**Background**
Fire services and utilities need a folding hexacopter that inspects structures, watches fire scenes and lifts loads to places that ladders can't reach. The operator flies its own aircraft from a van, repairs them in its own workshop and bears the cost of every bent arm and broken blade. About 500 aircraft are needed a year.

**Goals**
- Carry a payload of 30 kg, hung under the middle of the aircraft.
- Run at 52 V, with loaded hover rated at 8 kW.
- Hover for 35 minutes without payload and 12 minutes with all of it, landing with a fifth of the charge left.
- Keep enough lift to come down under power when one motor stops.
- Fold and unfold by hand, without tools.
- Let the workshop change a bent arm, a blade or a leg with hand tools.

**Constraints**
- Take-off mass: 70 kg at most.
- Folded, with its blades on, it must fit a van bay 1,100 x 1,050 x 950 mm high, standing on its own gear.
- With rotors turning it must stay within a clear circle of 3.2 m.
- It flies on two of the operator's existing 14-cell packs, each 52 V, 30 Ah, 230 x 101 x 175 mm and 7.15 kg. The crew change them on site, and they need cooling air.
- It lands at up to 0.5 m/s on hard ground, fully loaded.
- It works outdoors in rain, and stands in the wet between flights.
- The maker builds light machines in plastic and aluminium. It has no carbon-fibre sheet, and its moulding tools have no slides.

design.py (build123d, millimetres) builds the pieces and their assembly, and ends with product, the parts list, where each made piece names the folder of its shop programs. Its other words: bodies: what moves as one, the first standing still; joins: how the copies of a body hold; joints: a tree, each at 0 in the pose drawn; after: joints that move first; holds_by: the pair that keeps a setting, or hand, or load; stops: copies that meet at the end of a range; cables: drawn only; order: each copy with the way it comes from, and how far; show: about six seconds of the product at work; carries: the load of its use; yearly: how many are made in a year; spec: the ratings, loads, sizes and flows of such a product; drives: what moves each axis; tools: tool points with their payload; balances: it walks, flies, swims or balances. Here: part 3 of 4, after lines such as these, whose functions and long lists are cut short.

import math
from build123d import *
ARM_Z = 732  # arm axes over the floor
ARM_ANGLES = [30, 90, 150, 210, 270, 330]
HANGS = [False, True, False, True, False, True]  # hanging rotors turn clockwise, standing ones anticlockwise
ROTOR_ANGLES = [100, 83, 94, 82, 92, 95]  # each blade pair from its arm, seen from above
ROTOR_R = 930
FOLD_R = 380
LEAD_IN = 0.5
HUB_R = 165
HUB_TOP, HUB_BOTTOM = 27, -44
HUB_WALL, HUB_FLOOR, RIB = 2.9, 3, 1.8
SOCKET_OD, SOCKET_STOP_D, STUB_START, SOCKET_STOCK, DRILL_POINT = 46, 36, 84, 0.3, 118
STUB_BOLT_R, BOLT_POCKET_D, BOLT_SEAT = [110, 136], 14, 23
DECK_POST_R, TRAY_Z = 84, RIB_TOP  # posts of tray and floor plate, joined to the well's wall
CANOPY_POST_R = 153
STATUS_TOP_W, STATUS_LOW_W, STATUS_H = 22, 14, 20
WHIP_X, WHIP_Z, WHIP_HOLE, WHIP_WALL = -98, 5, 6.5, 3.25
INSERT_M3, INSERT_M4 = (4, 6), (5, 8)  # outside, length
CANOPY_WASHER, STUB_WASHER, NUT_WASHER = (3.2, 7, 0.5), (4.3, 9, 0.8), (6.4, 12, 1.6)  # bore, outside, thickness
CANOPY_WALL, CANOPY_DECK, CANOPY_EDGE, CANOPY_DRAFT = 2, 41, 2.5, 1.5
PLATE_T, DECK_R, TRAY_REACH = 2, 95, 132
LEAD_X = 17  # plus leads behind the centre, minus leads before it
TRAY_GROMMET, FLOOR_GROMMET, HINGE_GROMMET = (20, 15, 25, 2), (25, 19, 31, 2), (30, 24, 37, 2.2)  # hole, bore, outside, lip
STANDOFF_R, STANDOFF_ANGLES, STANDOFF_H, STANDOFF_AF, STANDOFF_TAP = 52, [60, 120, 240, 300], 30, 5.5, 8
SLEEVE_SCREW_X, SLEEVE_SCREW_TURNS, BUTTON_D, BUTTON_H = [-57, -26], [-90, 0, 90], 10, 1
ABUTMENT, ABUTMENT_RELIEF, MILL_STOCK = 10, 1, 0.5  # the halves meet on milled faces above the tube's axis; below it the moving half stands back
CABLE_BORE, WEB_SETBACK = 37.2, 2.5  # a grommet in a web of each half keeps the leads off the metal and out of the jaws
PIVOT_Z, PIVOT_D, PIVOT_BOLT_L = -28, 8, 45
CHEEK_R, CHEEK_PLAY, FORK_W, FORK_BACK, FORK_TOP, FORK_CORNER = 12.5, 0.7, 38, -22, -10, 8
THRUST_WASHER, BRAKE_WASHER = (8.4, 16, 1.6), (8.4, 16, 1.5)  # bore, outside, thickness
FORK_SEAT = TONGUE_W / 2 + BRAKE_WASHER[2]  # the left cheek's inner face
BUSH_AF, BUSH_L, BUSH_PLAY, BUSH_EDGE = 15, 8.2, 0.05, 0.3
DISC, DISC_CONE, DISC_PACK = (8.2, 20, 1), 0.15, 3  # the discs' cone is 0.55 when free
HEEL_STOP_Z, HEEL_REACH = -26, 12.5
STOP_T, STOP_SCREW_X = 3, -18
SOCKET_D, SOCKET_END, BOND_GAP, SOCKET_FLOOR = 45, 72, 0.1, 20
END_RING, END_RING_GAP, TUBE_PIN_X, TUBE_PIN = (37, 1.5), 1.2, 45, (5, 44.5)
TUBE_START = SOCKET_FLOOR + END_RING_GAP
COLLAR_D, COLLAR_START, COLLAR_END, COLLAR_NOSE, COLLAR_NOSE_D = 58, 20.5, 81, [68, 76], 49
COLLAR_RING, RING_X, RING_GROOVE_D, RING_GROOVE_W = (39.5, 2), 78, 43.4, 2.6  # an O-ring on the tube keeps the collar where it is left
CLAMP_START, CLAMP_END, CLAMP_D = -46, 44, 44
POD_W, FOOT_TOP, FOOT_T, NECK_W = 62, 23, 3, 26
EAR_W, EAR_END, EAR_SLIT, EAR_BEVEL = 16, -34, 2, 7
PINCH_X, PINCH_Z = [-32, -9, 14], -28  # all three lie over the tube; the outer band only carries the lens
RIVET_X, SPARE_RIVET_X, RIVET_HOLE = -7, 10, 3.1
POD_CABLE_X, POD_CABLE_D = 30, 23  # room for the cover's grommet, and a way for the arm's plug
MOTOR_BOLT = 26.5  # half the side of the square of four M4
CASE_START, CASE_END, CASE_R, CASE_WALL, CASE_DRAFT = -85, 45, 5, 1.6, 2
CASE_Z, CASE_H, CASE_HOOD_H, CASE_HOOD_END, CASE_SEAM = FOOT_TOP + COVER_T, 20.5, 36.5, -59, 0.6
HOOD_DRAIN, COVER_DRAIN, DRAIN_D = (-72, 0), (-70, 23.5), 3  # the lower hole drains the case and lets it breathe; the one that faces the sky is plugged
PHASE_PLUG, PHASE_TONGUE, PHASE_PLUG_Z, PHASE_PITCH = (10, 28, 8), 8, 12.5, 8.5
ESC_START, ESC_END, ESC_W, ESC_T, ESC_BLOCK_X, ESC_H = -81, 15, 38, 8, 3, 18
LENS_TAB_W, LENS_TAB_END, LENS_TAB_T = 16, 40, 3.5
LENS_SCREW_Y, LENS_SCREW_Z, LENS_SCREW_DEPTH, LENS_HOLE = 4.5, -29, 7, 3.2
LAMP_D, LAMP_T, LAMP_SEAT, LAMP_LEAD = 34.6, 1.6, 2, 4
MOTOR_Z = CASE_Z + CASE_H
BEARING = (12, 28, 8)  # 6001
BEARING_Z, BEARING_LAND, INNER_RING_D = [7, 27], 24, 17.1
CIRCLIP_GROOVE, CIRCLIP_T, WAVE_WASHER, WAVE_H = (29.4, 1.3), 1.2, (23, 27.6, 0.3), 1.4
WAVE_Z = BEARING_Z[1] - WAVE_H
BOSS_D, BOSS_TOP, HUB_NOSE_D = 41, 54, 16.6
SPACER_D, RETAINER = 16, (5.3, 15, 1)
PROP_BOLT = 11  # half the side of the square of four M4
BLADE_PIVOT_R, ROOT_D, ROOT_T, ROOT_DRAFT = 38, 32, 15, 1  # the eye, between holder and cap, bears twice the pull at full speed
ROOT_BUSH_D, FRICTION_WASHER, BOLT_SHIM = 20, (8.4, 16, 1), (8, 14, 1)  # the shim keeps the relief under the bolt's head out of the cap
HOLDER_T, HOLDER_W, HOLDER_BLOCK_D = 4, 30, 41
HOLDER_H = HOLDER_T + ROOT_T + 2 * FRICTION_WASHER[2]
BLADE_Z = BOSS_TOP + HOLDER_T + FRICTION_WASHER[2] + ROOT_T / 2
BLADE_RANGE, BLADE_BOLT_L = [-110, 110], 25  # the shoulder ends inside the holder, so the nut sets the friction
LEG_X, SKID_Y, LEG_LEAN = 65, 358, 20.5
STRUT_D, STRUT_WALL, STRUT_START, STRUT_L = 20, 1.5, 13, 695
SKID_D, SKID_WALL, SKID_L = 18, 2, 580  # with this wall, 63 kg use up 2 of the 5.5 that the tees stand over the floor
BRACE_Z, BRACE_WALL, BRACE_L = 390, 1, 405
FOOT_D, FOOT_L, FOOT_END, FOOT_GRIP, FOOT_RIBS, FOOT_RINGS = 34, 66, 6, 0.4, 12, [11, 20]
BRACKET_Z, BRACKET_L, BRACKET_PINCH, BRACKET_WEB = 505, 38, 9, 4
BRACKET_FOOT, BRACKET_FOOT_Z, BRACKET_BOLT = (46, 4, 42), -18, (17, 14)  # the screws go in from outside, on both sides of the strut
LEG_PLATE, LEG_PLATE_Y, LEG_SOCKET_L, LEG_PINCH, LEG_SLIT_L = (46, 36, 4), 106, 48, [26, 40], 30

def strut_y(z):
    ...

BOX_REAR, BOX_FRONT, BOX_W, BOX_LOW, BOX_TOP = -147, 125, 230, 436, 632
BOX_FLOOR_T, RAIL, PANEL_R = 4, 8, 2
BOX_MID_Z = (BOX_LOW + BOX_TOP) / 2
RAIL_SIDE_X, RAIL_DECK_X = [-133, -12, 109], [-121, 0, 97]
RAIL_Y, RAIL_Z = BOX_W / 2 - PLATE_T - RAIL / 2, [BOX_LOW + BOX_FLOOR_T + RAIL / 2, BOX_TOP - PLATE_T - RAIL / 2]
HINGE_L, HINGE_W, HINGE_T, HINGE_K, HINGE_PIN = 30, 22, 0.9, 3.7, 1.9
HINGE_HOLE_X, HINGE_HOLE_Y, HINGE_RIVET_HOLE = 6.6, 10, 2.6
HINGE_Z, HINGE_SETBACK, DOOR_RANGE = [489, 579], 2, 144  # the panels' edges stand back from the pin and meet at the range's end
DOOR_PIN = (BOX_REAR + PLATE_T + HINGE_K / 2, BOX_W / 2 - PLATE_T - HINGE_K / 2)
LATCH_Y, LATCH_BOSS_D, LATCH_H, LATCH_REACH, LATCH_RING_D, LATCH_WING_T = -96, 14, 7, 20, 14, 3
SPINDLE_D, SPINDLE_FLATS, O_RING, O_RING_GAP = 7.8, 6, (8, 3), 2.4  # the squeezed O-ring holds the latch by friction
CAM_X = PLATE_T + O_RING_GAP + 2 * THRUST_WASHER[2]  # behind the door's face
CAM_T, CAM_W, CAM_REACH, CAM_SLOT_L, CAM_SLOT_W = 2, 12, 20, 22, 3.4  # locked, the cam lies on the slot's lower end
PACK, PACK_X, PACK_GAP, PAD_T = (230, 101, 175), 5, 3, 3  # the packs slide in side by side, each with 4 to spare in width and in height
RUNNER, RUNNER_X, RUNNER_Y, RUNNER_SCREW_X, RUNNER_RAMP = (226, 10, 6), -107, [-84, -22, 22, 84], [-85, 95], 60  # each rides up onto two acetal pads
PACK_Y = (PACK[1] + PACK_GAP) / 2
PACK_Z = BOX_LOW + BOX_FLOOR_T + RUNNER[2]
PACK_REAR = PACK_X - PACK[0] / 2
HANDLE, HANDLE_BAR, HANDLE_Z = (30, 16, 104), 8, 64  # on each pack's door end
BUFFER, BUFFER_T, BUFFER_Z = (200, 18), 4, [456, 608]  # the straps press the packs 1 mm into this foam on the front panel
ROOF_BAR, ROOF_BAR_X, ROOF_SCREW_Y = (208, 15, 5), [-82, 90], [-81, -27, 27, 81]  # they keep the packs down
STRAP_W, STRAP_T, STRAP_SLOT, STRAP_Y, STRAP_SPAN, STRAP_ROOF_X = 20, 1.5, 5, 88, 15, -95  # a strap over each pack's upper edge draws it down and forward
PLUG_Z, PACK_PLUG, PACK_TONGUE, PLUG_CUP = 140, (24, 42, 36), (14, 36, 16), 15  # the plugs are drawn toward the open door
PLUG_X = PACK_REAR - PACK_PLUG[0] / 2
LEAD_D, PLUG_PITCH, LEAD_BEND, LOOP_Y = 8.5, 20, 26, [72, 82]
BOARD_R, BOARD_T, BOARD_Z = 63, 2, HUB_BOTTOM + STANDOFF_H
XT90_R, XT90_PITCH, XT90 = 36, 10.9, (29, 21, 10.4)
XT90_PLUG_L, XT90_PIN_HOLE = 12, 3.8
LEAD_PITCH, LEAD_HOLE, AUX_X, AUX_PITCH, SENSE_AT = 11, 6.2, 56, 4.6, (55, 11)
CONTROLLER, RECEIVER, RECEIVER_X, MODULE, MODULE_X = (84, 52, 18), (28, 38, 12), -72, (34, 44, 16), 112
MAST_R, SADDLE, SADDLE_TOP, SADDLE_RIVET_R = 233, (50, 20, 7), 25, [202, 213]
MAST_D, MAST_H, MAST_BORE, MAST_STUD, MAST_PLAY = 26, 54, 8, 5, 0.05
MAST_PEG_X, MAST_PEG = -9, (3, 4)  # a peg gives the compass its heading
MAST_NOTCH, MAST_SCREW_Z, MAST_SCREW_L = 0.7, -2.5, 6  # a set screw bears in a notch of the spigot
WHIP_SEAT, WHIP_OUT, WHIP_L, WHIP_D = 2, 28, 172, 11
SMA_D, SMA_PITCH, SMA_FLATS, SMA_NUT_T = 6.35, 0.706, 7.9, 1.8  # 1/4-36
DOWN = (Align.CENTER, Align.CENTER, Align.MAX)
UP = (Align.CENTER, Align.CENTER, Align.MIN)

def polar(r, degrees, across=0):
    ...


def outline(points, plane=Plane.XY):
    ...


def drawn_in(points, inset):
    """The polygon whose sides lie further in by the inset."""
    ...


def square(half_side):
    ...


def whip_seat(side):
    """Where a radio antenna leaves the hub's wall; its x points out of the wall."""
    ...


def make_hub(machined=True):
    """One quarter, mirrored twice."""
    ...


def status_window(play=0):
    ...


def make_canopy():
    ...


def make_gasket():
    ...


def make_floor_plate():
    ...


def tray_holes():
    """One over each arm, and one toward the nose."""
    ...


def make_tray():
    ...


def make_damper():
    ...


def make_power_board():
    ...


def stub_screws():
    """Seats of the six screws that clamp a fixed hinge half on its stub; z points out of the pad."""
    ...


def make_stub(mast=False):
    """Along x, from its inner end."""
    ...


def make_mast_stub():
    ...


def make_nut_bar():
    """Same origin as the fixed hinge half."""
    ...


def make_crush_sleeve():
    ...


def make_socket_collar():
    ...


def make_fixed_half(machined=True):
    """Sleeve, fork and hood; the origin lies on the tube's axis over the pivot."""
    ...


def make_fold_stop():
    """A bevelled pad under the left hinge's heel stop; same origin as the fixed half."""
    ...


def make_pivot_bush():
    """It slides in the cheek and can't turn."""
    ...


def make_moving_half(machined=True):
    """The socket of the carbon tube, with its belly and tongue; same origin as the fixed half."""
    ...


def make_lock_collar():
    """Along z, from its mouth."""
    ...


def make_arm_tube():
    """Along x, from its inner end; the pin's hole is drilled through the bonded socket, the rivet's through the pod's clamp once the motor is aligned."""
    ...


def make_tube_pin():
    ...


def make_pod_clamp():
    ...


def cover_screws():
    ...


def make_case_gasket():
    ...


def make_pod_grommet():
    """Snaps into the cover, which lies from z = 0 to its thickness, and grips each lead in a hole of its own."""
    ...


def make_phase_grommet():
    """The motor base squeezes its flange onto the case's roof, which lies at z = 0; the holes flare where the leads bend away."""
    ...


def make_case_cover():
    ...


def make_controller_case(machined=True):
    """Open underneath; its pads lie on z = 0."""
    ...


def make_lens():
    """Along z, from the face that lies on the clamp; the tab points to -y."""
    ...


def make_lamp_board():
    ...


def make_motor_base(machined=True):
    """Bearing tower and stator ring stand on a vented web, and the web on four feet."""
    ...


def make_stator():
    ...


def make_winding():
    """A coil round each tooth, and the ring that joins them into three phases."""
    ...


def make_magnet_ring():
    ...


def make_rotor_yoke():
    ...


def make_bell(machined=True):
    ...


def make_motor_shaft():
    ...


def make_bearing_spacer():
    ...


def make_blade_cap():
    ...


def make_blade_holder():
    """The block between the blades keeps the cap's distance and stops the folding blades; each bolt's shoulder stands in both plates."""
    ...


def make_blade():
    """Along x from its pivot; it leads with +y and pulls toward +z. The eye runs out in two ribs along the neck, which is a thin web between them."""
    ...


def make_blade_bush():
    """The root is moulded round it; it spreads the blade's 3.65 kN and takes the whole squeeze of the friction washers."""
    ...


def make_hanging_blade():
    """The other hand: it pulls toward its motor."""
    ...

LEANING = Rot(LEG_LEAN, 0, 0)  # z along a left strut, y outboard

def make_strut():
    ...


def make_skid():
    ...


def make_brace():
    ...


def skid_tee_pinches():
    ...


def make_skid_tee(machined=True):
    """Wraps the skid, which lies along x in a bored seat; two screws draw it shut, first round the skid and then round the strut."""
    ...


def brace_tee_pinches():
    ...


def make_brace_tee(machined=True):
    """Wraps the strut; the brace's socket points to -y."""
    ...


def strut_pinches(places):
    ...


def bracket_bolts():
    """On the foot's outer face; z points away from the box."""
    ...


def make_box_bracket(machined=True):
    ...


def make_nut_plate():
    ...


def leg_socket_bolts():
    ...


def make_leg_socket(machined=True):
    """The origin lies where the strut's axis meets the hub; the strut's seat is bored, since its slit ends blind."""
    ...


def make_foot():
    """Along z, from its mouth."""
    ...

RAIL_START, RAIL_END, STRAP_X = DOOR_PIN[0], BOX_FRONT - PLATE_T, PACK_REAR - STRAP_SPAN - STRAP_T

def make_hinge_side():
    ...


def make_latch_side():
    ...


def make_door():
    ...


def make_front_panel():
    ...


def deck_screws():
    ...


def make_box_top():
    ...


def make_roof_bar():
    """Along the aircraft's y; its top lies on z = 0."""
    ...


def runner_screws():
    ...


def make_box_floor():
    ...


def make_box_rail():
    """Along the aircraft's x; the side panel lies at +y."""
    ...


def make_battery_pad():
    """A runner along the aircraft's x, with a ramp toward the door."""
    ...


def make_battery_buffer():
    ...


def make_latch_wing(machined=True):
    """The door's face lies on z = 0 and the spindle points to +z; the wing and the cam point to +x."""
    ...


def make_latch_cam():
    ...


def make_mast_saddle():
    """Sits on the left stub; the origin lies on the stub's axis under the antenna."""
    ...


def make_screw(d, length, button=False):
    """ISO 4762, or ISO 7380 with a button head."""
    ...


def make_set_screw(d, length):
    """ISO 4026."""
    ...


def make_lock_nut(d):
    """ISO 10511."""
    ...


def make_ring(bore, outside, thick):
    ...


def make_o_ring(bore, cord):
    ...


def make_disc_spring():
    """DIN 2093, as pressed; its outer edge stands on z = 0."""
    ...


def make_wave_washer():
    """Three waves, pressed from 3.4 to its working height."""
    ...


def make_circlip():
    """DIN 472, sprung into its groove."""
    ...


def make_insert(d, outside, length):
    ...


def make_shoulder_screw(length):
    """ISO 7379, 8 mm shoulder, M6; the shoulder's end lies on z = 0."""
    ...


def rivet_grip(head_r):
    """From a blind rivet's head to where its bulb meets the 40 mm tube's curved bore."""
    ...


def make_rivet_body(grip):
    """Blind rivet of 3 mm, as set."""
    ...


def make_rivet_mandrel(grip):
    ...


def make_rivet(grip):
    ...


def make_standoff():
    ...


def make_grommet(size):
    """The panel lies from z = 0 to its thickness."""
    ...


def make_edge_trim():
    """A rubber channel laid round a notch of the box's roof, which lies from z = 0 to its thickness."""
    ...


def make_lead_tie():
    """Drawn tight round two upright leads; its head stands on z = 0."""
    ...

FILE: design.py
def make_hinge_leaf(moving):
    """Butt hinge 30 x 22; the pin lies along z and the leaf along +x, its back toward +y."""
    pitch, back = HINGE_L / 3, HINGE_K / 2
    with BuildPart() as leaf:
        with Locations((back + 0.2, back, 0)):
            Box(HINGE_W / 2 - back - 0.2, HINGE_T, HINGE_L, align=(Align.MIN, Align.MAX, Align.CENTER))
        with Locations(*[(0, 0, z) for z in ([0] if moving else [-pitch, pitch])]):
            Cylinder(HINGE_K / 2, pitch - 0.15 * moving)
            with Locations((0, back, 0)):
                Box(back + 0.2, HINGE_T, pitch - 0.15 * moving, align=(Align.MIN, Align.MAX, Align.CENTER))
        Cylinder(HINGE_PIN / 2 + 0.03 * moving, HINGE_L, mode=Mode.SUBTRACT if moving else Mode.ADD)
        with Locations(*[Location((HINGE_HOLE_X, 0, z), (90, 0, 0)) for z in (-HINGE_HOLE_Y, HINGE_HOLE_Y)]):
            Cylinder(2.8 / 2, 2 * HINGE_K, mode=Mode.SUBTRACT)
    return leaf.part


def make_module(size, ports=0):
    """A cased unit that stands on z = 0, with a row of keyed sockets in each side along x."""
    with BuildPart() as module:
        Box(*size, align=UP)
        fillet(module.edges().filter_by(Axis.Z), min(size) / 5)
        chamfer(module.edges().group_by(Axis.Z)[-1], min(size) / 14)
        if ports:
            with Locations((0, 0, size[2] * 0.72)), GridLocations(size[0] / (ports + 1), size[1], ports, 2):
                Box(size[0] / (ports + 1) - 3, 5, 3.5, mode=Mode.SUBTRACT)
    return module.part


def make_speed_controller():
    """Potted board with its capacitors, which rise into the case's hood, and a block with the supply leads and the motor's socket."""
    with BuildPart() as unit:
        with Locations((ESC_END, 0, 0)):
            Box(ESC_END - ESC_START, ESC_W, ESC_T, align=(Align.MAX, Align.CENTER, Align.MIN))
            Box(ESC_END - ESC_BLOCK_X, ESC_W, ESC_H, align=(Align.MAX, Align.CENTER, Align.MIN))
        chamfer(unit.edges().group_by(Axis.Z)[-1].filter_by(Axis.X), 1)
        with Locations(*[(ESC_START + 9.5, y, ESC_T) for y in (-10, 10)]):
            Cylinder(8, 24, align=UP)
        extrude(Pos(ESC_BLOCK_X, 0, PHASE_PLUG_Z) * plug_key(PHASE_PLUG), PHASE_TONGUE + 0.2, mode=Mode.SUBTRACT)
    return unit.part


def make_phase_plug():
    """Its shoulder lies on x = 0."""
    with BuildPart() as plug:
        Box(*PHASE_PLUG, align=(Align.MAX, Align.CENTER, Align.CENTER))
        chamfer(plug.edges().filter_by(Axis.X), 1)
        extrude(plug_key(PHASE_PLUG), PHASE_TONGUE)
    return plug.part


def make_drain_plug():
    """Its head lies on z = 0."""
    r = DRAIN_D / 2
    with BuildPart() as plug:
        revolve(outline([(0, 1), (r + 0.5, 1), (r + 1.5, 0.4), (r + 1.5, 0), (r, 0), (r, -CASE_WALL), (r + 0.5, -CASE_WALL), (r - 0.3, -CASE_WALL - 1.2), (0, -CASE_WALL - 1.2)], Plane.XZ))
    return plug.part


def make_battery():
    """Socket and handle lie on its -x end."""
    out, wide, tall = HANDLE
    with BuildPart() as pack:
        Box(*PACK, align=UP)
        fillet(pack.edges(), 2)
        with BuildSketch(Plane.XZ):
            with Locations((-PACK[0] / 2, HANDLE_Z)):
                RectangleRounded(2 * out, tall, HANDLE_BAR + 4)
                RectangleRounded(2 * (out - HANDLE_BAR), tall - 2 * HANDLE_BAR, 4, mode=Mode.SUBTRACT)
        extrude(amount=wide / 2, both=True)
        with Locations((-PACK[0] / 2, 0, PLUG_Z)):
            Box(*PACK_TONGUE, align=(Align.MIN, Align.CENTER, Align.CENTER), mode=Mode.SUBTRACT)
    return pack.part


def make_pack_plug():
    """QS12, angled; its shoulder lies on x = 0, and the leads come down into its two solder cups."""
    with BuildPart() as plug:
        Box(*PACK_PLUG, align=(Align.MAX, Align.CENTER, Align.CENTER))
        chamfer(plug.edges().filter_by(Axis.X), 3)
        Box(*PACK_TONGUE, align=(Align.MIN, Align.CENTER, Align.CENTER))
        chamfer(plug.edges().group_by(Axis.X)[-1], 2 * LEAD_IN)
        with Locations((-PACK_PLUG[0] / 2, 0, PACK_PLUG[2] / 2)), GridLocations(0, PLUG_PITCH, 1, 2):
            Hole(LEAD_D / 2, PLUG_CUP)
    return plug.part


def make_strap():
    """Up the pack's door end, over its edge, through the roof and back down through the floor."""
    low, high, edge = BOX_LOW - STRAP_T, BOX_TOP + STRAP_T, PACK_Z + PACK[2] - 0.8
    loop = [(STRAP_X, low), (PACK_REAR, low), (PACK_REAR, edge), (STRAP_ROOF_X, BOX_TOP - PLATE_T - 1), (STRAP_ROOF_X, high), (STRAP_X, high)]
    with BuildPart() as strap:
        with BuildSketch(Plane.XZ):
            add(outline(loop))
            add(outline(drawn_in(loop, STRAP_T)), mode=Mode.SUBTRACT)
        extrude(amount=STRAP_W / 2, both=True)
        ends = strap.edges().filter_by(Axis.Y).group_by(Axis.Z)
        fillet(ends[0] + ends[-1], STRAP_T)
    return strap.part


def make_arm_socket():
    """XT90, angled; it stands on z = 0 with its pins at the origin and its mouth toward +x."""
    with BuildPart() as socket:
        with Locations((-4, 0, 0)):
            Box(*XT90, align=(Align.MIN, Align.CENTER, Align.MIN))
        extrude(Pos(XT90[0] - 4, 0, XT90[2] / 2) * plug_key(), -10, mode=Mode.SUBTRACT)
    return socket.part


def plug_key(size=XT90):
    w, h = size[1] / 2 - 1.3, size[2] / 2 - 1.3
    return outline([(-w, -h), (w - 2, -h), (w, 2 - h), (w, h - 2), (w - 2, h), (-w, h)], Plane.YZ)


def make_arm_plug():
    """XT90; its shoulder lies on x = 0."""
    with BuildPart() as plug:
        Box(XT90_PLUG_L, *XT90[1:], align=(Align.MIN, Align.CENTER, Align.CENTER))
        chamfer(plug.edges().filter_by(Axis.X), 1)
        extrude(plug_key(), -9.8)
    return plug.part


def make_current_sensor():
    """Hangs under the power board round the two plus leads, inside the ring of the arm sockets' pins."""
    with BuildPart() as sensor:
        with BuildSketch():
            RectangleRounded(24, 34, 4)
            SlotCenterToCenter(LEAD_PITCH, 11, 90, mode=Mode.SUBTRACT)
        extrude(amount=-12)
    return sensor.part


def make_status_lamp():
    """Slides down into its notch; the origin lies on the hub's tail face."""
    with BuildPart() as lamp:
        extrude(outline(status_window(0.05), Plane.YZ.offset(-0.5)), HUB_WALL + 1.5)
        with Locations((HUB_WALL + 0.6, 0, HUB_TOP - 1)):
            Box(8, STATUS_TOP_W + 4, STATUS_H + 1, align=(Align.MIN, Align.CENTER, Align.MAX))
    return lamp.part


def make_mast():
    """Helical satellite antenna on a plain spigot and a peg; it holds the compass, away from the main current."""
    with BuildPart() as mast:
        Cylinder(MAST_D / 2, MAST_H, align=UP)
        fillet(mast.edges().group_by(Axis.Z)[-1], 5)
        chamfer(mast.edges().group_by(Axis.Z)[0], 2)
        Cylinder((MAST_BORE - MAST_PLAY) / 2, MAST_STUD, align=DOWN)
        with Locations((MAST_PEG_X, 0)):
            Cylinder((MAST_PEG[0] - MAST_PLAY) / 2, MAST_PEG[1], align=DOWN)
        with Locations((0, -MAST_BORE / 2, MAST_SCREW_Z)):
            Box(MAST_BORE, 2 * MAST_NOTCH, 3.2, mode=Mode.SUBTRACT)
    return mast.part


def make_whip():
    """Screws on its jack along x, and hangs from its elbow."""
    with BuildPart() as whip:
        with Locations(Rot(0, 90, 0)):
            Cylinder(WHIP_D / 2 - 0.6, WHIP_OUT, align=UP)
            Cylinder(SMA_D / 2, 7, align=UP, mode=Mode.SUBTRACT)
        with Locations((WHIP_OUT, 0, WHIP_D / 2 + 1)):
            Cone(WHIP_D / 2 - 2, WHIP_D / 2 + 0.5, WHIP_L, align=DOWN)
        fillet([whip.edges().filter_by(GeomType.CIRCLE).sort_by(Axis.Z)[k] for k in (0, -1)], 2.5)
    return whip.part


def make_antenna_jack():
    """SMA bulkhead jack, 1/4-36; the hexagon lies inside the wall."""
    with BuildPart() as jack:
        with BuildSketch(Plane.YZ.offset(-WHIP_WALL)):
            RegularPolygon(SMA_FLATS / 2, 6, major_radius=False)
        extrude(amount=-3)
        with Locations(Location((-WHIP_WALL, 0, 0), (0, 90, 0))):
            Cylinder(SMA_D / 2, 9, align=UP)
    return jack.part


def make_jack_nut():
    with BuildPart() as nut:
        with BuildSketch():
            RegularPolygon(SMA_FLATS / 2, 6, major_radius=False)
        extrude(amount=SMA_NUT_T)
        Hole(SMA_D / 2)
    return nut.part


# ---------------------------------------------------------------- places

FLIP, ALONG_X, TO_LEFT, TO_RIGHT = Rot(180, 0, 0), Rot(0, 90, 0), Rot(-90, 0, 0), Rot(90, 0, 0)  # where each turns z
HUB = Pos(0, 0, ARM_Z)
ARMS = [HUB * Rot(0, 0, angle) for angle in ARM_ANGLES]
MAST_ARM = 1
FOLDS = [arm * Pos(FOLD_R, 0, 0) for arm in ARMS]
PODS = [arm * Pos(ROTOR_R, 0, 0) * Rot(180 * hangs, 0, 0) for arm, hangs in zip(ARMS, HANGS)]
LENSES = [pod * Plane.YZ.offset(CLAMP_END).location for pod in PODS]
DRAIN_PLUGS = [pod * (Pos(*COVER_DRAIN, FOOT_TOP) * FLIP if hangs else Pos(*HOOD_DRAIN, CASE_Z + CASE_HOOD_H)) for pod, hangs in zip(PODS, HANGS)]
MOTORS = [pod * Pos(0, 0, MOTOR_Z) for pod in PODS]
ROTORS = [motor * Rot(0, 0, -angle if hangs else angle) for motor, angle, hangs in zip(MOTORS, ROTOR_ANGLES, HANGS)]
ROOTS = [rotor * Rot(0, 0, turn) * Pos(BLADE_PIVOT_R, 0, 0) for rotor in ROTORS for turn in (0, 180)]
MAST = ARMS[MAST_ARM] * Pos(MAST_R, 0, 0)
POSTS = [arm * Pos(r, 0, z) for r, z in ((CANOPY_POST_R, CANOPY_DECK - CANOPY_WALL), (DECK_POST_R, TRAY_Z)) for arm in ARMS]
POSTS += [arm * Pos(DECK_POST_R, 0, HUB_BOTTOM) * FLIP for arm in ARMS]
STANDOFFS = [HUB * Pos(*polar(STANDOFF_R, angle), HUB_BOTTOM) for angle in STANDOFF_ANGLES]
SOCKETS = [arm * Pos(XT90_R, 0, BOARD_Z + BOARD_T) for arm in ARMS]
PLUGS = [socket * Pos(XT90[0] - 4, 0, XT90[2] / 2) for socket in SOCKETS]
WHIPS = [HUB * whip_seat(side) for side in (1, -1)]

LEGS = [Pos(x, 0, 0) * Rot(0, 0, turn) for x in (-LEG_X, LEG_X) for turn in (0, 180)]
SKID_TEES = [leg * Pos(0, SKID_Y, FOOT_D / 2) * LEANING for leg in LEGS]
BRACE_TEES, BRACKETS, LEG_SOCKETS = ([leg * Pos(0, strut_y(z), z) for leg in LEGS] for z in (BRACE_Z, BRACKET_Z, ARM_Z + HUB_BOTTOM))
LEG_BOLTS = [socket * Pos(x, y, 0) * FLIP for socket in LEG_SOCKETS for x, y in leg_socket_bolts()]
FITTING_SCREWS = [place * seat for places, seats in ((SKID_TEES, skid_tee_pinches()), (BRACE_TEES, brace_tee_pinches()),
                                                     (BRACKETS, strut_pinches((-BRACKET_PINCH, BRACKET_PINCH))), (LEG_SOCKETS, strut_pinches([-z for z in LEG_PINCH])))
                  for place in places for seat in seats]
FEET = [Pos(0, side * SKID_Y, FOOT_D / 2) * Rot(0, end * 90, 0) * Pos(0, 0, SKID_L / 2 + FOOT_END - FOOT_L) for side in (1, -1) for end in (1, -1)]

SIDES = [Pos(0, y, BOX_MID_Z) * TO_RIGHT for y in (BOX_W / 2, PLATE_T - BOX_W / 2)]
DOOR, FRONT = (Pos(0, 0, BOX_MID_Z) * Plane.YZ.offset(x).location for x in (BOX_REAR, RAIL_END))
PANEL_SCREWS = [Pos(x, y, BOX_LOW) * FLIP for x, y in deck_screws()] + [Pos(x, y, BOX_TOP) for x, y in deck_screws()]
PANEL_SCREWS += [Pos(x, side * BOX_W / 2, z) * Rot(-side * 90, 0, 0) for side in (1, -1) for x in RAIL_SIDE_X for z in RAIL_Z]
PANEL_SCREWS += [Pos(BOX_FRONT, y, z) * ALONG_X for y in (-RAIL_Y, RAIL_Y) for z in RAIL_Z]
HINGES = [Pos(*DOOR_PIN, z) for z in HINGE_Z]
DOOR_LEAVES = [hinge * Rot(0, 0, -90) * FLIP for hinge in HINGES]
HINGE_RIVETS = [leaf * Pos(HINGE_HOLE_X, HINGE_K / 2 + PLATE_T, z) * TO_LEFT for leaf in [*HINGES, *DOOR_LEAVES] for z in (-HINGE_HOLE_Y, HINGE_HOLE_Y)]
LATCH = DOOR * Pos(LATCH_Y, 0, 0) * Rot(0, 0, 180)
PACKS = [Pos(PACK_X, side * PACK_Y, PACK_Z) for side in (1, -1)]
PACK_PLUGS = [pack * Pos(-PACK[0] / 2, 0, PLUG_Z) for pack in PACKS]
LEAD_WAYS = [HUB * Pos(x, 0, HUB_BOTTOM - PLATE_T) for x in (-LEAD_X, LEAD_X)]
SADDLE_RIVETS = [MAST * Pos(r - MAST_R, 0, SADDLE_TOP) for r in SADDLE_RIVET_R]
TRAY = HUB * Pos(0, 0, TRAY_Z + PLATE_T)
PIVOTS = [fold * Pos(0, 0, PIVOT_Z) * TO_RIGHT for fold in FOLDS]
DISC_RIMS = FORK_SEAT + BUSH_L + DISC_PACK * DISC[2] + DISC_CONE
DISCS = [Pos(0, 0, DISC_RIMS - k * DISC[2]) * FLIP for k in reversed(range(DISC_PACK))] + [Pos(0, 0, DISC_RIMS + k * DISC[2]) for k in range(DISC_PACK)]
STUB_SEATS = [arm * Pos(r, 0, 0) * side * Pos(0, 0, BOLT_SEAT) for side in (Location(), FLIP) for arm in ARMS for r in STUB_BOLT_R]
CAP_TOP = BOSS_TOP + HOLDER_H + HOLDER_T

if __name__ == "__main__":
    hub, canopy, gasket, floor_plate, tray, damper = make_hub(), make_canopy(), make_gasket(), make_floor_plate(), make_tray(), make_damper()
    power_board, stub, mast_stub, crush_sleeve, socket_collar = make_power_board(), make_stub(), make_mast_stub(), make_crush_sleeve(), make_socket_collar()
    fixed_half, moving_half, lock_collar, arm_tube = make_fixed_half(), make_moving_half(), make_lock_collar(), make_arm_tube()
    pod_clamp, case_cover, controller_case, lens, lamp_board = make_pod_clamp(), make_case_cover(), make_controller_case(), make_lens(), make_lamp_board()
    motor_base, stator, winding, magnet_ring, rotor_yoke = make_motor_base(), make_stator(), make_winding(), make_magnet_ring(), make_rotor_yoke()
    bell, motor_shaft, bearing_spacer, blade_holder, blade_cap = make_bell(), make_motor_shaft(), make_bearing_spacer(), make_blade_holder(), make_blade_cap()
    blade, hanging_blade, mast_saddle = make_blade(), make_hanging_blade(), make_mast_saddle()
    strut, skid, brace, foot = make_strut(), make_skid(), make_brace(), make_foot()
    skid_tee, brace_tee, box_bracket, leg_socket = make_skid_tee(), make_brace_tee(), make_box_bracket(), make_leg_socket()
    hinge_side, latch_side, door, front_panel = make_hinge_side(), make_latch_side(), make_door(), make_front_panel()
    box_top, box_floor, box_rail, battery_pad = make_box_top(), make_box_floor(), make_box_rail(), make_battery_pad()
    latch_wing, latch_cam, nut_plate, roof_bar, battery_buffer = make_latch_wing(), make_latch_cam(), make_nut_plate(), make_roof_bar(), make_battery_buffer()
    fold_stop, pivot_bush, blade_bush, nut_bar, tube_pin = make_fold_stop(), make_pivot_bush(), make_blade_bush(), make_nut_bar(), make_tube_pin()
    case_gasket, phase_grommet, phase_plug, drain_plug = make_case_gasket(), make_phase_grommet(), make_phase_plug(), make_drain_plug()
    brake_washer, end_ring, mast_screw = make_ring(*BRAKE_WASHER), make_o_ring(*END_RING), make_set_screw(3, MAST_SCREW_L)
    speed_controller, battery, pack_plug, strap, lead_tie = make_speed_controller(), make_battery(), make_pack_plug(), make_strap(), make_lead_tie()
    pod_grommet, tray_grommet, floor_grommet = make_pod_grommet(), make_grommet(TRAY_GROMMET), make_grommet(FLOOR_GROMMET)
    hinge_grommet, edge_trim, disc_spring, wave_washer, circlip = make_grommet(HINGE_GROMMET), make_edge_trim(), make_disc_spring(), make_wave_washer(), make_circlip()
    stub_washer, friction_washer, bolt_shim = make_ring(*STUB_WASHER), make_ring(*FRICTION_WASHER), make_ring(*BOLT_SHIM)
    arm_socket, arm_plug, current_sensor, standoff = make_arm_socket(), make_arm_plug(), make_current_sensor(), make_standoff()
    flight_controller, receiver, regulator, radio = make_module(CONTROLLER, 5), make_module(RECEIVER), make_module(MODULE), make_module(MODULE, 2)
    status_lamp, mast, whip, antenna_jack, jack_nut = make_status_lamp(), make_mast(), make_whip(), make_antenna_jack(), make_jack_nut()
    side_leaf, door_leaf, hinge_rivet = make_hinge_leaf(False), make_hinge_leaf(True), make_rivet(PLATE_T + HINGE_T)
    rivet_body, rivet_mandrel = make_rivet_body(rivet_grip(CLAMP_D / 2)), make_rivet_mandrel(rivet_grip(CLAMP_D / 2))
    saddle_rivet, saddle_mandrel = make_rivet_body(rivet_grip(SADDLE_TOP)), make_rivet_mandrel(rivet_grip(SADDLE_TOP))
    outer_ring, inner_ring = make_ring(INNER_RING_D + 0.1, *BEARING[1:]), make_ring(BEARING[0], INNER_RING_D, BEARING[2])
    thrust_washer, retainer, o_ring, cam_washer = make_ring(*THRUST_WASHER), make_ring(*RETAINER), make_o_ring(*O_RING), make_ring(3.2, 9, 0.8)
    canopy_washer, nut_washer, collar_ring = make_ring(*CANOPY_WASHER), make_ring(*NUT_WASHER), make_o_ring(*COLLAR_RING)
    small_insert, large_insert, nut_m4, nut_m6 = make_insert(3, *INSERT_M3), make_insert(4, *INSERT_M4), make_lock_nut(4), make_lock_nut(6)
    pivot_bolt, blade_bolt = make_shoulder_screw(PIVOT_BOLT_L), make_shoulder_screw(BLADE_BOLT_L)
    cap_m3x12, cap_m4x12, cap_m4x16, cap_m4x30, cap_m4x35, cap_m4x55 = (make_screw(*size) for size in ((3, 12), (4, 12), (4, 16), (4, 30), (4, 35), (4, 55)))
    button_m25x8, button_m3x6, button_m3x8, button_m4x10, button_m4x12, button_m5x10 = (make_screw(*size, True) for size in ((2.5, 8), (3, 6), (3, 8), (4, 10), (4, 12), (5, 10)))

    assembly = Compound(children=[
        HUB * hub,  # Hub-1
        HUB * canopy,  # Canopy-1
        HUB * Pos(0, 0, HUB_TOP) * gasket,  # Gasket-1
        HUB * Pos(0, 0, HUB_BOTTOM - PLATE_T) * floor_plate,  # Floor plate-1
        HUB * Pos(0, 0, TRAY_Z) * tray,  # Tray-1
        *[post * small_insert for post in POSTS],  # Post insert
        *[post * Pos(0, 0, CANOPY_WALL) * canopy_washer for post in POSTS[:6]],  # Canopy washer
        *[post * Pos(0, 0, CANOPY_WALL + CANOPY_WASHER[2]) * button_m3x8 for post in POSTS[:6]],  # Canopy screw
        *[post * Pos(0, 0, PLATE_T) * button_m3x8 for post in POSTS[6:]],  # Plate screw
        HUB * Pos(0, 0, BOARD_Z) * power_board,  # Power board-1
        *[place * standoff for place in STANDOFFS],  # Standoff
        *[place * end * button_m3x6 for end in (FLIP * Pos(0, 0, PLATE_T), Pos(0, 0, STANDOFF_H + BOARD_T)) for place in STANDOFFS],  # Standoff screw
        *[place * arm_socket for place in SOCKETS],  # Arm socket
        *[place * arm_plug for place in PLUGS],  # Arm plug
        HUB * Pos(-LEAD_X, 0, BOARD_Z) * current_sensor,  # Current sensor-1
        *[place * floor_grommet for place in LEAD_WAYS],  # Floor grommet
        *[place * Pos(0, 0, PLATE_T + FLOOR_GROMMET[3]) * lead_tie for place in LEAD_WAYS],  # Lead tie
        *[HUB * Pos(x, y, TRAY_Z) * tray_grommet for x, y in tray_holes()],  # Tray grommet
        TRAY * damper,  # Damper-1
        TRAY * Pos(0, 0, PAD_T) * flight_controller,  # Flight controller-1
        TRAY * Pos(RECEIVER_X, 0, 0) * receiver,  # Satellite receiver-1
        TRAY * Pos(MODULE_X, 0, 0) * regulator,  # Regulator-1
        TRAY * Pos(-MODULE_X, 0, 0) * radio,  # Radio-1
        HUB * Pos(-HUB_R, 0, 0) * status_lamp,  # Status lamp-1
        *[place * antenna_jack for place in WHIPS],  # Antenna jack
        *[place * ALONG_X * jack_nut for place in WHIPS],  # Jack nut
        *[place * Pos(WHIP_SEAT, 0, 0) * whip for place in WHIPS],  # Radio antenna
        MAST * mast_saddle,  # Mast saddle-1
        *[place * saddle_rivet for place in SADDLE_RIVETS],  # Saddle rivet
        *[place * saddle_mandrel for place in SADDLE_RIVETS],  # Saddle rivet mandrel
        MAST * Pos(0, 0, SADDLE_TOP) * mast,  # Satellite antenna-1
        MAST * Pos(0, MAST_NOTCH - MAST_BORE / 2 - MAST_SCREW_L, SADDLE_TOP + MAST_SCREW_Z) * TO_RIGHT * mast_screw,  # Mast screw-1

        *[arm * Pos(STUB_START, 0, 0) * stub for k, arm in enumerate(ARMS) if k != MAST_ARM],  # Stub
        ARMS[MAST_ARM] * Pos(STUB_START, 0, 0) * mast_stub,  # Mast stub-1
        *[arm * Pos(HUB_R, 0, 0) * ALONG_X * socket_collar for arm in ARMS],  # Socket collar
        *[arm * Pos(r, 0, -BOLT_SEAT) * crush_sleeve for arm in ARMS for r in STUB_BOLT_R],  # Crush sleeve
        *[seat * stub_washer for seat in STUB_SEATS],  # Stub washer
        *[seat * Pos(0, 0, STUB_WASHER[2]) * cap_m4x55 for seat in STUB_SEATS[:12]],  # Stub bolt
        *[seat * Pos(0, 0, STUB_WASHER[2]) * nut_m4 for seat in STUB_SEATS[12:]],  # Stub nut
        *[fold * fixed_half for fold in FOLDS],  # Fixed hinge half
        *[fold * Rot(turn, 0, 0) * nut_bar for fold in FOLDS for turn in SLEEVE_SCREW_TURNS],  # Nut bar
        *[fold * seat * button_m4x12 for fold in FOLDS for seat in stub_screws()],  # Sleeve screw
        *[fold * Pos(ABUTMENT - WEB_SETBACK - PLATE_T, 0, 0) * ALONG_X * hinge_grommet for fold in FOLDS],  # Stub grommet
        FOLDS[MAST_ARM] * fold_stop,  # Fold stop-1
        FOLDS[MAST_ARM] * Pos(STOP_SCREW_X, 0, HEEL_STOP_Z - STOP_T) * FLIP * button_m3x8,  # Stop screw-1
        *[pivot * Pos(0, 0, FORK_SEAT) * pivot_bush for pivot in PIVOTS],  # Pivot bush
        *[pivot * place * disc_spring for pivot in PIVOTS for place in DISCS],  # Disc spring
        *[pivot * Pos(0, 0, -FORK_W / 2) * pivot_bolt for pivot in PIVOTS],  # Pivot bolt
        *[fold * Pos(0, FORK_W / 2, PIVOT_Z) * TO_LEFT * nut_washer for fold in FOLDS],  # Pivot nut washer

        *[fold * Pos(0, FORK_W / 2 + NUT_WASHER[2], PIVOT_Z) * TO_LEFT * nut_m6 for fold in FOLDS],  # Pivot nut
        *[fold * Pos(0, side * FORK_SEAT, PIVOT_Z) * Rot(side * 90, 0, 0) * brake_washer for fold in FOLDS for side in (1, -1)],  # Pivot washer
        *[fold * moving_half for fold in FOLDS],  # Moving hinge half
        *[fold * Pos(ABUTMENT + WEB_SETBACK, 0, 0) * ALONG_X * hinge_grommet for fold in FOLDS],  # Arm grommet
        *[fold * Pos(COLLAR_START, 0, 0) * ALONG_X * lock_collar for fold in FOLDS],  # Lock collar
        *[fold * Pos(RING_X, 0, 0) * ALONG_X * collar_ring for fold in FOLDS],  # Collar O-ring
        *[pod * Pos(FOLD_R + TUBE_START - ROTOR_R, 0, 0) * arm_tube for pod in PODS],  # Arm tube
        *[fold * Pos(SOCKET_FLOOR + END_RING_GAP / 2, 0, 0) * ALONG_X * end_ring for fold in FOLDS],  # Tube end ring
        *[fold * Pos(TUBE_PIN_X, 0, 0) * TO_RIGHT * tube_pin for fold in FOLDS],  # Tube pin

        *[pod * pod_clamp for pod in PODS],  # Pod clamp
        *[pod * Pos(x, -EAR_W / 2, PINCH_Z) * TO_RIGHT * cap_m4x16 for pod in PODS for x in PINCH_X],  # Pinch screw
        *[pod * Pos(RIVET_X, -CLAMP_D / 2, 0) * TO_RIGHT * rivet_body for pod in PODS],  # Blind rivet
        *[pod * Pos(RIVET_X, -CLAMP_D / 2, 0) * TO_RIGHT * rivet_mandrel for pod in PODS],  # Rivet mandrel
        *[pod * Pos(0, 0, FOOT_TOP) * case_cover for pod in PODS],  # Case cover
        *[pod * Pos(POD_CABLE_X, 0, FOOT_TOP) * pod_grommet for pod in PODS],  # Pod grommet
        *[pod * Pos(x, y, FOOT_TOP) * FLIP * button_m3x8 for pod in PODS for x, y in cover_screws()],  # Cover screw
        *[pod * Pos(0, 0, CASE_Z) * speed_controller for pod in PODS],  # Speed controller
        *[pod * Pos(0, 0, CASE_Z) * controller_case for pod in PODS],  # Controller case
        *[pod * Pos(0, 0, CASE_Z) * case_gasket for pod in PODS],  # Case gasket
        *[pod * Pos(ESC_BLOCK_X, 0, CASE_Z + PHASE_PLUG_Z) * phase_plug for pod in PODS],  # Phase plug
        *[motor * phase_grommet for motor in MOTORS],  # Phase grommet
        *[place * drain_plug for place in DRAIN_PLUGS],  # Drain plug
        *[pod * Pos(x, y, FOOT_TOP - FOOT_T) * FLIP * cap_m4x30 for pod in PODS for x, y in square(MOTOR_BOLT)],  # Motor screw
        *[place * lens for place in LENSES],  # Lens
        *[place * Pos(0, 0, LAMP_SEAT - LAMP_T) * lamp_board for place in LENSES],  # Lamp board
        *[place * Pos(x, LENS_SCREW_Z, LENS_TAB_T) * button_m25x8 for place in LENSES for x in (-LENS_SCREW_Y, LENS_SCREW_Y)],  # Lens screw
        *[motor * motor_base for motor in MOTORS],  # Motor base
        *[motor * stator for motor in MOTORS],  # Stator
        *[motor * winding for motor in MOTORS],  # Winding
        *[motor * Pos(0, 0, z) * outer_ring for motor in MOTORS for z in BEARING_Z],  # Bearing outer ring
        *[motor * Pos(0, 0, z) * inner_ring for motor in MOTORS for z in BEARING_Z],  # Bearing inner ring
        *[motor * Pos(0, 0, BEARING_Z[0] - CIRCLIP_T) * circlip for motor in MOTORS],  # Bearing circlip
        *[motor * Pos(0, 0, WAVE_Z) * wave_washer for motor in MOTORS],  # Wave washer
        *[rotor * Pos(0, 0, BEARING_Z[0] + BEARING[2]) * bearing_spacer for rotor in ROTORS],  # Bearing spacer
        *[rotor * magnet_ring for rotor in ROTORS],  # Magnet ring
        *[rotor * rotor_yoke for rotor in ROTORS],  # Rotor yoke
        *[rotor * bell for rotor in ROTORS],  # Bell
        *[rotor * motor_shaft for rotor in ROTORS],  # Motor shaft
        *[rotor * Pos(0, 0, BEARING_Z[0]) * FLIP * retainer for rotor in ROTORS],  # Retainer washer
        *[rotor * Pos(0, 0, BEARING_Z[0] - RETAINER[2]) * FLIP * button_m5x10 for rotor in ROTORS],  # Retainer screw
        *[rotor * Pos(0, 0, BOSS_TOP) * blade_holder for rotor in ROTORS],  # Blade holder
        *[rotor * Pos(0, 0, BOSS_TOP + HOLDER_H) * blade_cap for rotor in ROTORS],  # Blade cap
        *[rotor * Pos(x, y, CAP_TOP) * cap_m4x35 for rotor in ROTORS for x, y in square(PROP_BOLT)],  # Holder screw
        *[root * Pos(0, 0, CAP_TOP) * bolt_shim for root in ROOTS],  # Blade shim
        *[root * Pos(0, 0, CAP_TOP + BOLT_SHIM[2] - BLADE_BOLT_L) * blade_bolt for root in ROOTS],  # Blade bolt
        *[root * Pos(0, 0, BOSS_TOP) * FLIP * nut_washer for root in ROOTS],  # Blade nut washer
        *[root * Pos(0, 0, BOSS_TOP - NUT_WASHER[2]) * FLIP * nut_m6 for root in ROOTS],  # Blade nut
        *[root * Pos(0, 0, z) * friction_washer for root in ROOTS for z in (BOSS_TOP + HOLDER_T, BLADE_Z + ROOT_T / 2)],  # Friction washer
        *[root * Pos(0, 0, BLADE_Z) * blade_bush for root in ROOTS],  # Blade bush
        *[root * Pos(0, 0, BLADE_Z) * blade for k, root in enumerate(ROOTS) if not HANGS[k // 2]],  # Standing blade
        *[root * Pos(0, 0, BLADE_Z) * hanging_blade for k, root in enumerate(ROOTS) if HANGS[k // 2]],  # Hanging blade

        *[place * leg_socket for place in LEG_SOCKETS],  # Leg socket
        *[place * large_insert for place in LEG_BOLTS],  # Leg insert
        *[place * Pos(0, 0, LEG_PLATE[2]) * cap_m4x12 for place in LEG_BOLTS],  # Leg screw
        *[place * Pos(0, 0, STRUT_START) * strut for place in SKID_TEES],  # Strut
        *[place * skid_tee for place in SKID_TEES],  # Skid tee
        *[place * brace_tee for place in BRACE_TEES],  # Brace tee
        *[place * box_bracket for place in BRACKETS],  # Box bracket
        *[place * cap_m3x12 for place in FITTING_SCREWS],  # Fitting screw
        *[Pos(x, BRACE_L / 2, BRACE_Z) * TO_RIGHT * brace for x in (-LEG_X, LEG_X)],  # Brace
        *[Pos(-SKID_L / 2, y, FOOT_D / 2) * ALONG_X * skid for y in (SKID_Y, -SKID_Y)],  # Skid
        *[place * foot for place in FEET],  # Foot

        Pos(0, 0, BOX_LOW) * box_floor,  # Box floor-1
        Pos(0, 0, BOX_TOP - PLATE_T) * box_top,  # Box top-1
        *[Pos(PLUG_X, y, BOX_TOP - PLATE_T) * edge_trim for y in (PACK_Y, -PACK_Y)],  # Box grommet
        *[Pos(x, 0, BOX_TOP - PLATE_T) * roof_bar for x in ROOF_BAR_X],  # Roof bar
        *[Pos(x, y, BOX_TOP) * button_m3x6 for x in ROOF_BAR_X for y in ROOF_SCREW_Y],  # Roof screw
        SIDES[0] * hinge_side,  # Hinge side-1
        SIDES[1] * latch_side,  # Latch side-1
        FRONT * front_panel,  # Front panel-1
        *[Pos(0, 0, z) * side * Pos(0, RAIL_Y, 0) * box_rail for z in RAIL_Z for side in (Location(), FLIP)],  # Box rail
        *[place * button_m3x8 for place in PANEL_SCREWS],  # Panel screw
        *[leg * Pos(0, BOX_W / 2 - PLATE_T, BRACKET_Z + BRACKET_FOOT_Z) * TO_RIGHT * nut_plate for leg in LEGS],  # Nut plate
        *[place * seat * button_m4x10 for place in BRACKETS for seat in bracket_bolts()],  # Bracket screw
        DOOR * door,  # Door-1
        *[place * side_leaf for place in HINGES],  # Side leaf
        *[place * door_leaf for place in DOOR_LEAVES],  # Door leaf
        *[place * hinge_rivet for place in HINGE_RIVETS],  # Hinge rivet
        LATCH * latch_wing,  # Latch wing-1
        LATCH * Pos(0, 0, PLATE_T + O_RING_GAP / 2) * o_ring,  # Latch O-ring-1
        *[LATCH * Pos(0, 0, CAM_X - k * THRUST_WASHER[2]) * thrust_washer for k in (2, 1)],  # Latch spacer
        LATCH * Pos(0, 0, CAM_X) * latch_cam,  # Latch cam-1
        LATCH * Pos(0, 0, CAM_X + CAM_T) * cam_washer,  # Cam washer-1
        LATCH * Pos(0, 0, CAM_X + CAM_T + 0.8) * button_m3x6,  # Cam screw-1
        *[Pos(0, y, BOX_LOW + BOX_FLOOR_T) * battery_pad for y in RUNNER_Y],  # Battery pad
        *[Pos(x, y, BOX_LOW) * FLIP * button_m3x8 for x, y in runner_screws()],  # Pad screw
        *[FRONT * Pos(0, z - BOX_MID_Z, -BUFFER_T) * battery_buffer for z in BUFFER_Z],  # Battery buffer
        *[pack * battery for pack in PACKS],  # Battery
        *[place * pack_plug for place in PACK_PLUGS],  # Battery plug
        *[Pos(0, y, 0) * strap for y in (STRAP_Y, -STRAP_Y)],  # Battery strap
    ])


# ---------------------------------------------------------------- product

WORLD = Location()
X, Y, Z, BACK, RIGHT, BELOW = (1, 0, 0), (0, 1, 0), (0, 0, 1), (-1, 0, 0), (0, -1, 0), (0, 0, -1)
SIX = range(len(ARMS))


def spot(place, x=0, y=0, z=0):
    return [round(v, 4) for v in (place * Pos(x, y, z)).position]


def way(place, direction):
    return [round(v, 6) for v in ((place * Pos(*direction)).position - place.position).normalized()]


def one(name, k=0):
    return f"{name}-{k + 1}"


def lot(name, k, each):
    """The copies of that name in the k-th lot of so many."""
    return [one(name, k * each + i) for i in range(each)]


def stub_of(k):
    return one("Mast stub") if k == MAST_ARM else one("Stub", k - (k > MAST_ARM))


def blades_of(k):
    return lot("Hanging blade" if HANGS[k] else "Standing blade", k // 2, 2)


def put(copies, direction=None, travel=0, place=WORLD, **more):
    step = {"put": [copies] if isinstance(copies, str) else copies, **more}
    return {**step, "from": way(place, direction), "travel": travel} if direction else step


def group(name, *steps):
    return {"group": name, "steps": list(steps)}


def made(name, material, finish, **more):
    return {name: {"folder": name.lower().replace(" ", "_"), "material": material, "finish": finish, **more}}


def bought(name, what, finish=None, **more):
    return {name: {"bought": what, **({"finish": finish} if finish else {}), **more}}


def locked(size):
    """A dry nylon patch on the thread holds against vibration and doesn't craze plastics."""
    return f"{size} with locking patch"


def grommet(name, size, panel, grams):
    return bought(name, f"rubber grommet for a {size[0]} mm hole, {size[0]} x {size[1]}, {panel} mm panel", "black rubber", material="rubber", grams=grams, flexible=True)


def thread(male, d, pitch, start, end):
    return {"male": male, "d": d, "pitch": pitch, "from": list(start), "to": list(end)}


ALLOY, HARD_ALLOY, CAST_ALLOY = "aluminium 6061-T6", "aluminium 7075-T6", "aluminium A356"
LAMINATE = "phenolic laminate"
BLADE_NYLON = "PA6-GF30"
BLACK, ANODISED, PAINTED, STEEL = "black plastic", "black anodised", "black paint", "blackened steel"
WOUND_STATOR = "wound stator 96 x 20, 36 slots, for a brushless outrunner, 100 rpm/V, 52 V 120 A, with three 4 mm2 silicone leads"
DOOR_HINGE, BLIND_RIVET = "steel butt hinge 30 x 22 x 0.9 with plain rivet holes", "blind rivet 3 x 8, dome, aluminium, grip 3.5 to 5"
SADDLE_RIVET = "blind rivet 3 x 10, dome, aluminium, grip 5 to 7"
SHOULDER_THREAD = [thread(True, 6, 1, (0, 0, -2.6), (0, 0, -11))]

PIECES = {
    **made("Hub", "PA6-GF30", BLACK),
    **made("Canopy", "ASA", "white plastic"),
    **made("Gasket", "foam", "black rubber"),
    **made("Floor plate", LAMINATE, BLACK),
    **made("Tray", LAMINATE, BLACK),
    **made("Damper", "foam", "dark grey rubber"),
    **made("Power board", "FR4", "green plastic"),  # 0.21 mm of copper on each face, for 187 A
    **made("Mast saddle", ALLOY, ANODISED),
    **made("Stub", HARD_ALLOY, ANODISED),
    **made("Mast stub", HARD_ALLOY, ANODISED),
    **made("Nut bar", ALLOY, "aluminium"),
    **made("Crush sleeve", HARD_ALLOY, "aluminium"),
    **made("Socket collar", "rubber EPDM", "black rubber"),
    **made("Fixed hinge half", CAST_ALLOY, PAINTED),
    **made("Moving hinge half", CAST_ALLOY, PAINTED),
    **made("Pivot bush", "stainless steel 420", "stainless steel"),
    **made("Fold stop", "acetal (POM)", BLACK),
    **made("Lock collar", "aluminium 6063-T6", ANODISED),
    **made("Pod clamp", "aluminium 6063-T6", ANODISED),
    **made("Case cover", "aluminium 5052-H32", ANODISED),
    **made("Controller case", "aluminium A380", PAINTED),
    **made("Case gasket", "foam", "black rubber"),
    **made("Pod grommet", "rubber EPDM", "black rubber"),
    **made("Phase grommet", "silicone", "black rubber"),
    **made("Lens", "PC", "clear"),
    **made("Lamp board", "FR4", "white plastic"),
    **made("Motor base", "aluminium A380", PAINTED),
    **made("Bearing spacer", ALLOY, "aluminium"),
    **made("Rotor yoke", "mild steel S235", PAINTED),
    **made("Bell", CAST_ALLOY, PAINTED),
    **made("Motor shaft", "stainless steel 420", "stainless steel"),
    **made("Blade holder", HARD_ALLOY, ANODISED),
    **made("Blade cap", HARD_ALLOY, ANODISED),
    **made("Blade bush", HARD_ALLOY, "aluminium"),
    **made("Standing blade", BLADE_NYLON, "#2b2c2c plastic"),
    **made("Hanging blade", BLADE_NYLON, "#2b2c2c plastic"),
    **made("Leg socket", CAST_ALLOY, PAINTED),
    **made("Strut", HARD_ALLOY, ANODISED),
    **made("Skid tee", CAST_ALLOY, PAINTED),
    **made("Brace tee", CAST_ALLOY, PAINTED),
    **made("Box bracket", CAST_ALLOY, PAINTED),
    **made("Brace", HARD_ALLOY, ANODISED),
    **made("Skid", HARD_ALLOY, ANODISED),
    **made("Foot", "rubber EPDM", "black rubber"),
    **made("Box floor", LAMINATE, BLACK),
    **made("Box top", LAMINATE, BLACK),
    **made("Hinge side", LAMINATE, BLACK),
    **made("Latch side", LAMINATE, BLACK),
    **made("Front panel", LAMINATE, BLACK),
    **made("Door", LAMINATE, BLACK),
    **made("Box rail", ALLOY, ANODISED),
    **made("Roof bar", ALLOY, ANODISED),
    **made("Nut plate", ALLOY, ANODISED),
    **made("Latch wing", "stainless steel 304", "stainless steel"),
    **made("Latch cam", "stainless steel 304", "stainless steel"),
    **made("Battery pad", "acetal (POM)", BLACK),
    **made("Battery buffer", "foam", "dark grey rubber"),

    **bought("Arm tube", "woven carbon tube 40 x 37 x 555, with a clear outer ply of glass", "#262626 plastic", material="carbon fibre", grams=157),  # bought plain, and drilled at assembly
    **bought("Tube pin", "pultruded glass-fibre rod 5 x 44.5", BLACK, material="glass fibre", grams=1.7),
    **bought("Stator", WOUND_STATOR, "dark grey paint", material="electrical steel M270-35A", grams=295),
    **bought("Winding", WOUND_STATOR, "copper", material="copper", grams=150),
    **bought("Magnet ring", "rotor magnet set, 42 poles, N45SH, 101 x 97 x 20", "nickel", material="neodymium", grams=80),
    **bought("Speed controller", "potted brushless speed controller 14S 120 A, set to draw 80 A at most, with a sealed three-pole motor socket and 12 V lamp output", BLACK, material="potted board", grams=120),
    **bought("Battery", "lithium battery 14S 52 V 30 Ah with protection board and thermistor", "dark grey plastic", material="lithium cells", grams=7150),
    **bought("Battery plug", "QS12 anti-spark plug, angled, 250 A, 300 A peak", BLACK, material="PA6", grams=60),
    **bought("Battery strap", "hook and loop strap 20 x 500", BLACK, material="webbing", grams=11, flexible=True),
    **bought("Arm socket", "XT90PW board socket, 90 A peak", "yellow plastic", material="PA6", grams=9),
    **bought("Arm plug", "XT90 plug, 90 A peak", "yellow plastic", material="PA6", grams=7),
    **bought("Current sensor", "Hall current sensor 600 A, 5 V", "blue plastic", material="PBT", grams=22),
    **bought("Flight controller", "flight controller with inertial sensors and barometer, 5 V 3 W", "dark grey plastic", material="aluminium", grams=85),
    **bought("Satellite receiver", "RTK satellite receiver, 5 V 1 W", BLACK, material="ABS", grams=20),
    **bought("Regulator", "fused step-down regulator, 100 V in, 5 V 5 A and 12 V 3 A out", BLACK, material="aluminium", grams=40),
    **bought("Radio", "radio link 2.4 GHz, 12 V 4 W", BLACK, material="aluminium", grams=45),
    **bought("Status lamp", "status lamp module, RGB LED, 5 V 1 W", "#d8dde0 plastic", material="PC", grams=7),
    **bought("Satellite antenna", "helical satellite antenna with compass, 26 x 54, notched 8 mm brass spigot and heading peg, 5 V 0.2 W", BLACK, material="ABS", grams=25),
    **bought("Radio antenna", "elbow whip antenna 2.4 GHz, SMA", BLACK, material="TPE", grams=18, threads=[thread(False, SMA_D, SMA_PITCH, (0, 0, 0), (7, 0, 0))]),
    **bought("Antenna jack", "SMA bulkhead jack", "brass", material="brass", grams=3, threads=[thread(True, SMA_D, SMA_PITCH, (-HUB_WALL, 0, 0), (9 - WHIP_WALL, 0, 0))]),
    **bought("Jack nut", "thin panel nut 1/4-36, hexagon 7.9, 1.8 thick, brass", "nickel", material="brass", grams=0.39, threads=[thread(False, SMA_D, SMA_PITCH, (0, 0, 0), (0, 0, SMA_NUT_T))]),
    **bought("Phase plug", "keyed three-pole motor plug, sealed, 60 A, 120 A peak", "yellow plastic", material="PA6", grams=8),
    **bought("Drain plug", "rubber blanking plug for a 3 mm hole, 1.5 mm panel", "black rubber", material="rubber", grams=0.06, flexible=True),
    **grommet("Tray grommet", TRAY_GROMMET, PLATE_T, 1.99),
    **grommet("Floor grommet", FLOOR_GROMMET, PLATE_T, 2.99),
    **grommet("Stub grommet", HINGE_GROMMET, PLATE_T, 4.22),
    **grommet("Arm grommet", HINGE_GROMMET, PLATE_T, 4.22),
    **bought("Box grommet", "self-adhesive rubber grommet strip, U channel for a 2 mm panel, 90 long", "black rubber", material="rubber", grams=2.5, flexible=True),
    **bought("Lead tie", "black nylon tie, 4.8 wide, 220 N, drawn oval round two leads", BLACK, material="pa66", grams=1.45),
    **bought("Standoff", "hexagon standoff M3 x 30, female-female, 5.5 across flats, brass", "brass", material="brass", grams=5.93,
             threads=[thread(False, 3, 0.5, (0, 0, 0), (0, 0, STANDOFF_TAP)), thread(False, 3, 0.5, (0, 0, STANDOFF_H), (0, 0, STANDOFF_H - STANDOFF_TAP))]),
    **bought("Side leaf", DOOR_HINGE, STEEL, material="steel", grams=3.7),
    **bought("Door leaf", DOOR_HINGE, STEEL, material="steel", grams=2.7),
    **bought("Pivot bolt", "shoulder screw 8 x 45, M6, ISO 7379, 12.9", "steel", material="steel", grams=25, threads=SHOULDER_THREAD),
    **bought("Blade bolt", "shoulder screw 8 x 25, M6, ISO 7379, 12.9", "steel", material="steel", grams=17.1, threads=SHOULDER_THREAD),
    **bought("Blade shim", "shim ring 8 x 14 x 1, steel, DIN 988", "steel", material="steel", grams=0.814),
    **bought("Disc spring", "disc spring 20 x 8.2 x 1, DIN 2093, 1.55 high, 1270 N when pressed by 0.4", STEEL, material="spring steel 51CrV4", grams=2.05),
    **bought("Wave washer", "wave spring washer for bearing 6001, 27.6 x 23 x 0.3, 40 N", "steel", material="spring steel", grams=0.431, flexible=True),
    **bought("Bearing circlip", "bore circlip DIN 472 28 x 1.2, groove 29.4 x 1.3", STEEL, material="spring steel", grams=1.777, flexible=True),
    **bought("Blind rivet", BLIND_RIVET, "aluminium", material="aluminium AlMg3.5", grams=0.16, set=True),
    **bought("Rivet mandrel", BLIND_RIVET, "zinc steel", material="mild steel", grams=0.21, set=True),
    **bought("Saddle rivet", SADDLE_RIVET, "aluminium", material="aluminium AlMg3.5", grams=0.18, set=True),
    **bought("Saddle rivet mandrel", SADDLE_RIVET, "zinc steel", material="mild steel", grams=0.26, set=True),
    **bought("Bearing outer ring", "BEARING 6001"),
    **bought("Bearing inner ring", "BEARING 6001"),
    **bought("Hinge rivet", "RIVET 2.5x3"),
    **bought("Post insert", "INSERT M3x6"),
    **bought("Leg insert", "INSERT M4x8"),
    **bought("Pivot washer", "fabric-reinforced phenolic washer M8, 8.4 x 16 x 1.5", "brown plastic", material="phenolic laminate", grams=0.3),
    **bought("Friction washer", "plastic washer M8, 8.4 x 16 x 1, thin, nylon", "white plastic", material="PA6", grams=0.17),
    **bought("Latch spacer", "NYLON M8"),
    **bought("Canopy washer", "NYLON M3"),
    **bought("Stub washer", "ISO7089 M4"),
    **bought("Pivot nut washer", "ISO7089 M6"),
    **bought("Blade nut washer", "ISO7089 M6"),
    **bought("Latch O-ring", "ORING 8x3"),
    **bought("Collar O-ring", "ORING 39.5x2"),
    **bought("Tube end ring", "ORING 37x1.5"),
    **bought("Cam washer", "large washer 3.2 x 9 x 0.8, ISO 7093", "steel", material="steel", grams=0.3),
    **bought("Retainer washer", "large washer 5.3 x 15 x 1, ISO 7093", "steel", material="steel", grams=1.2),
    **bought("Stub nut", "ISO10511 M4"),
    **bought("Pivot nut", "ISO7040 M6"),
    **bought("Blade nut", "ISO7040 M6"),
    **bought("Fitting screw", locked("ISO4762 M3x12"), STEEL),
    **bought("Leg screw", locked("ISO4762 M4x12"), STEEL),
    **bought("Pinch screw", locked("ISO4762 M4x16"), "stainless steel"),
    **bought("Holder screw", locked("ISO4762 M4x35")),
    **bought("Motor screw", locked("ISO4762 M4x30"), STEEL),
    **bought("Stub bolt", "ISO4762 M4x55"),
    **bought("Lens screw", locked("ISO7380 M2.5x8")),
    **bought("Standoff screw", locked("ISO7380 M3x6")),
    **bought("Cam screw", locked("ISO7380 M3x6")),
    **bought("Canopy screw", locked("ISO7380 M3x8")),
    **bought("Plate screw", locked("ISO7380 M3x8")),
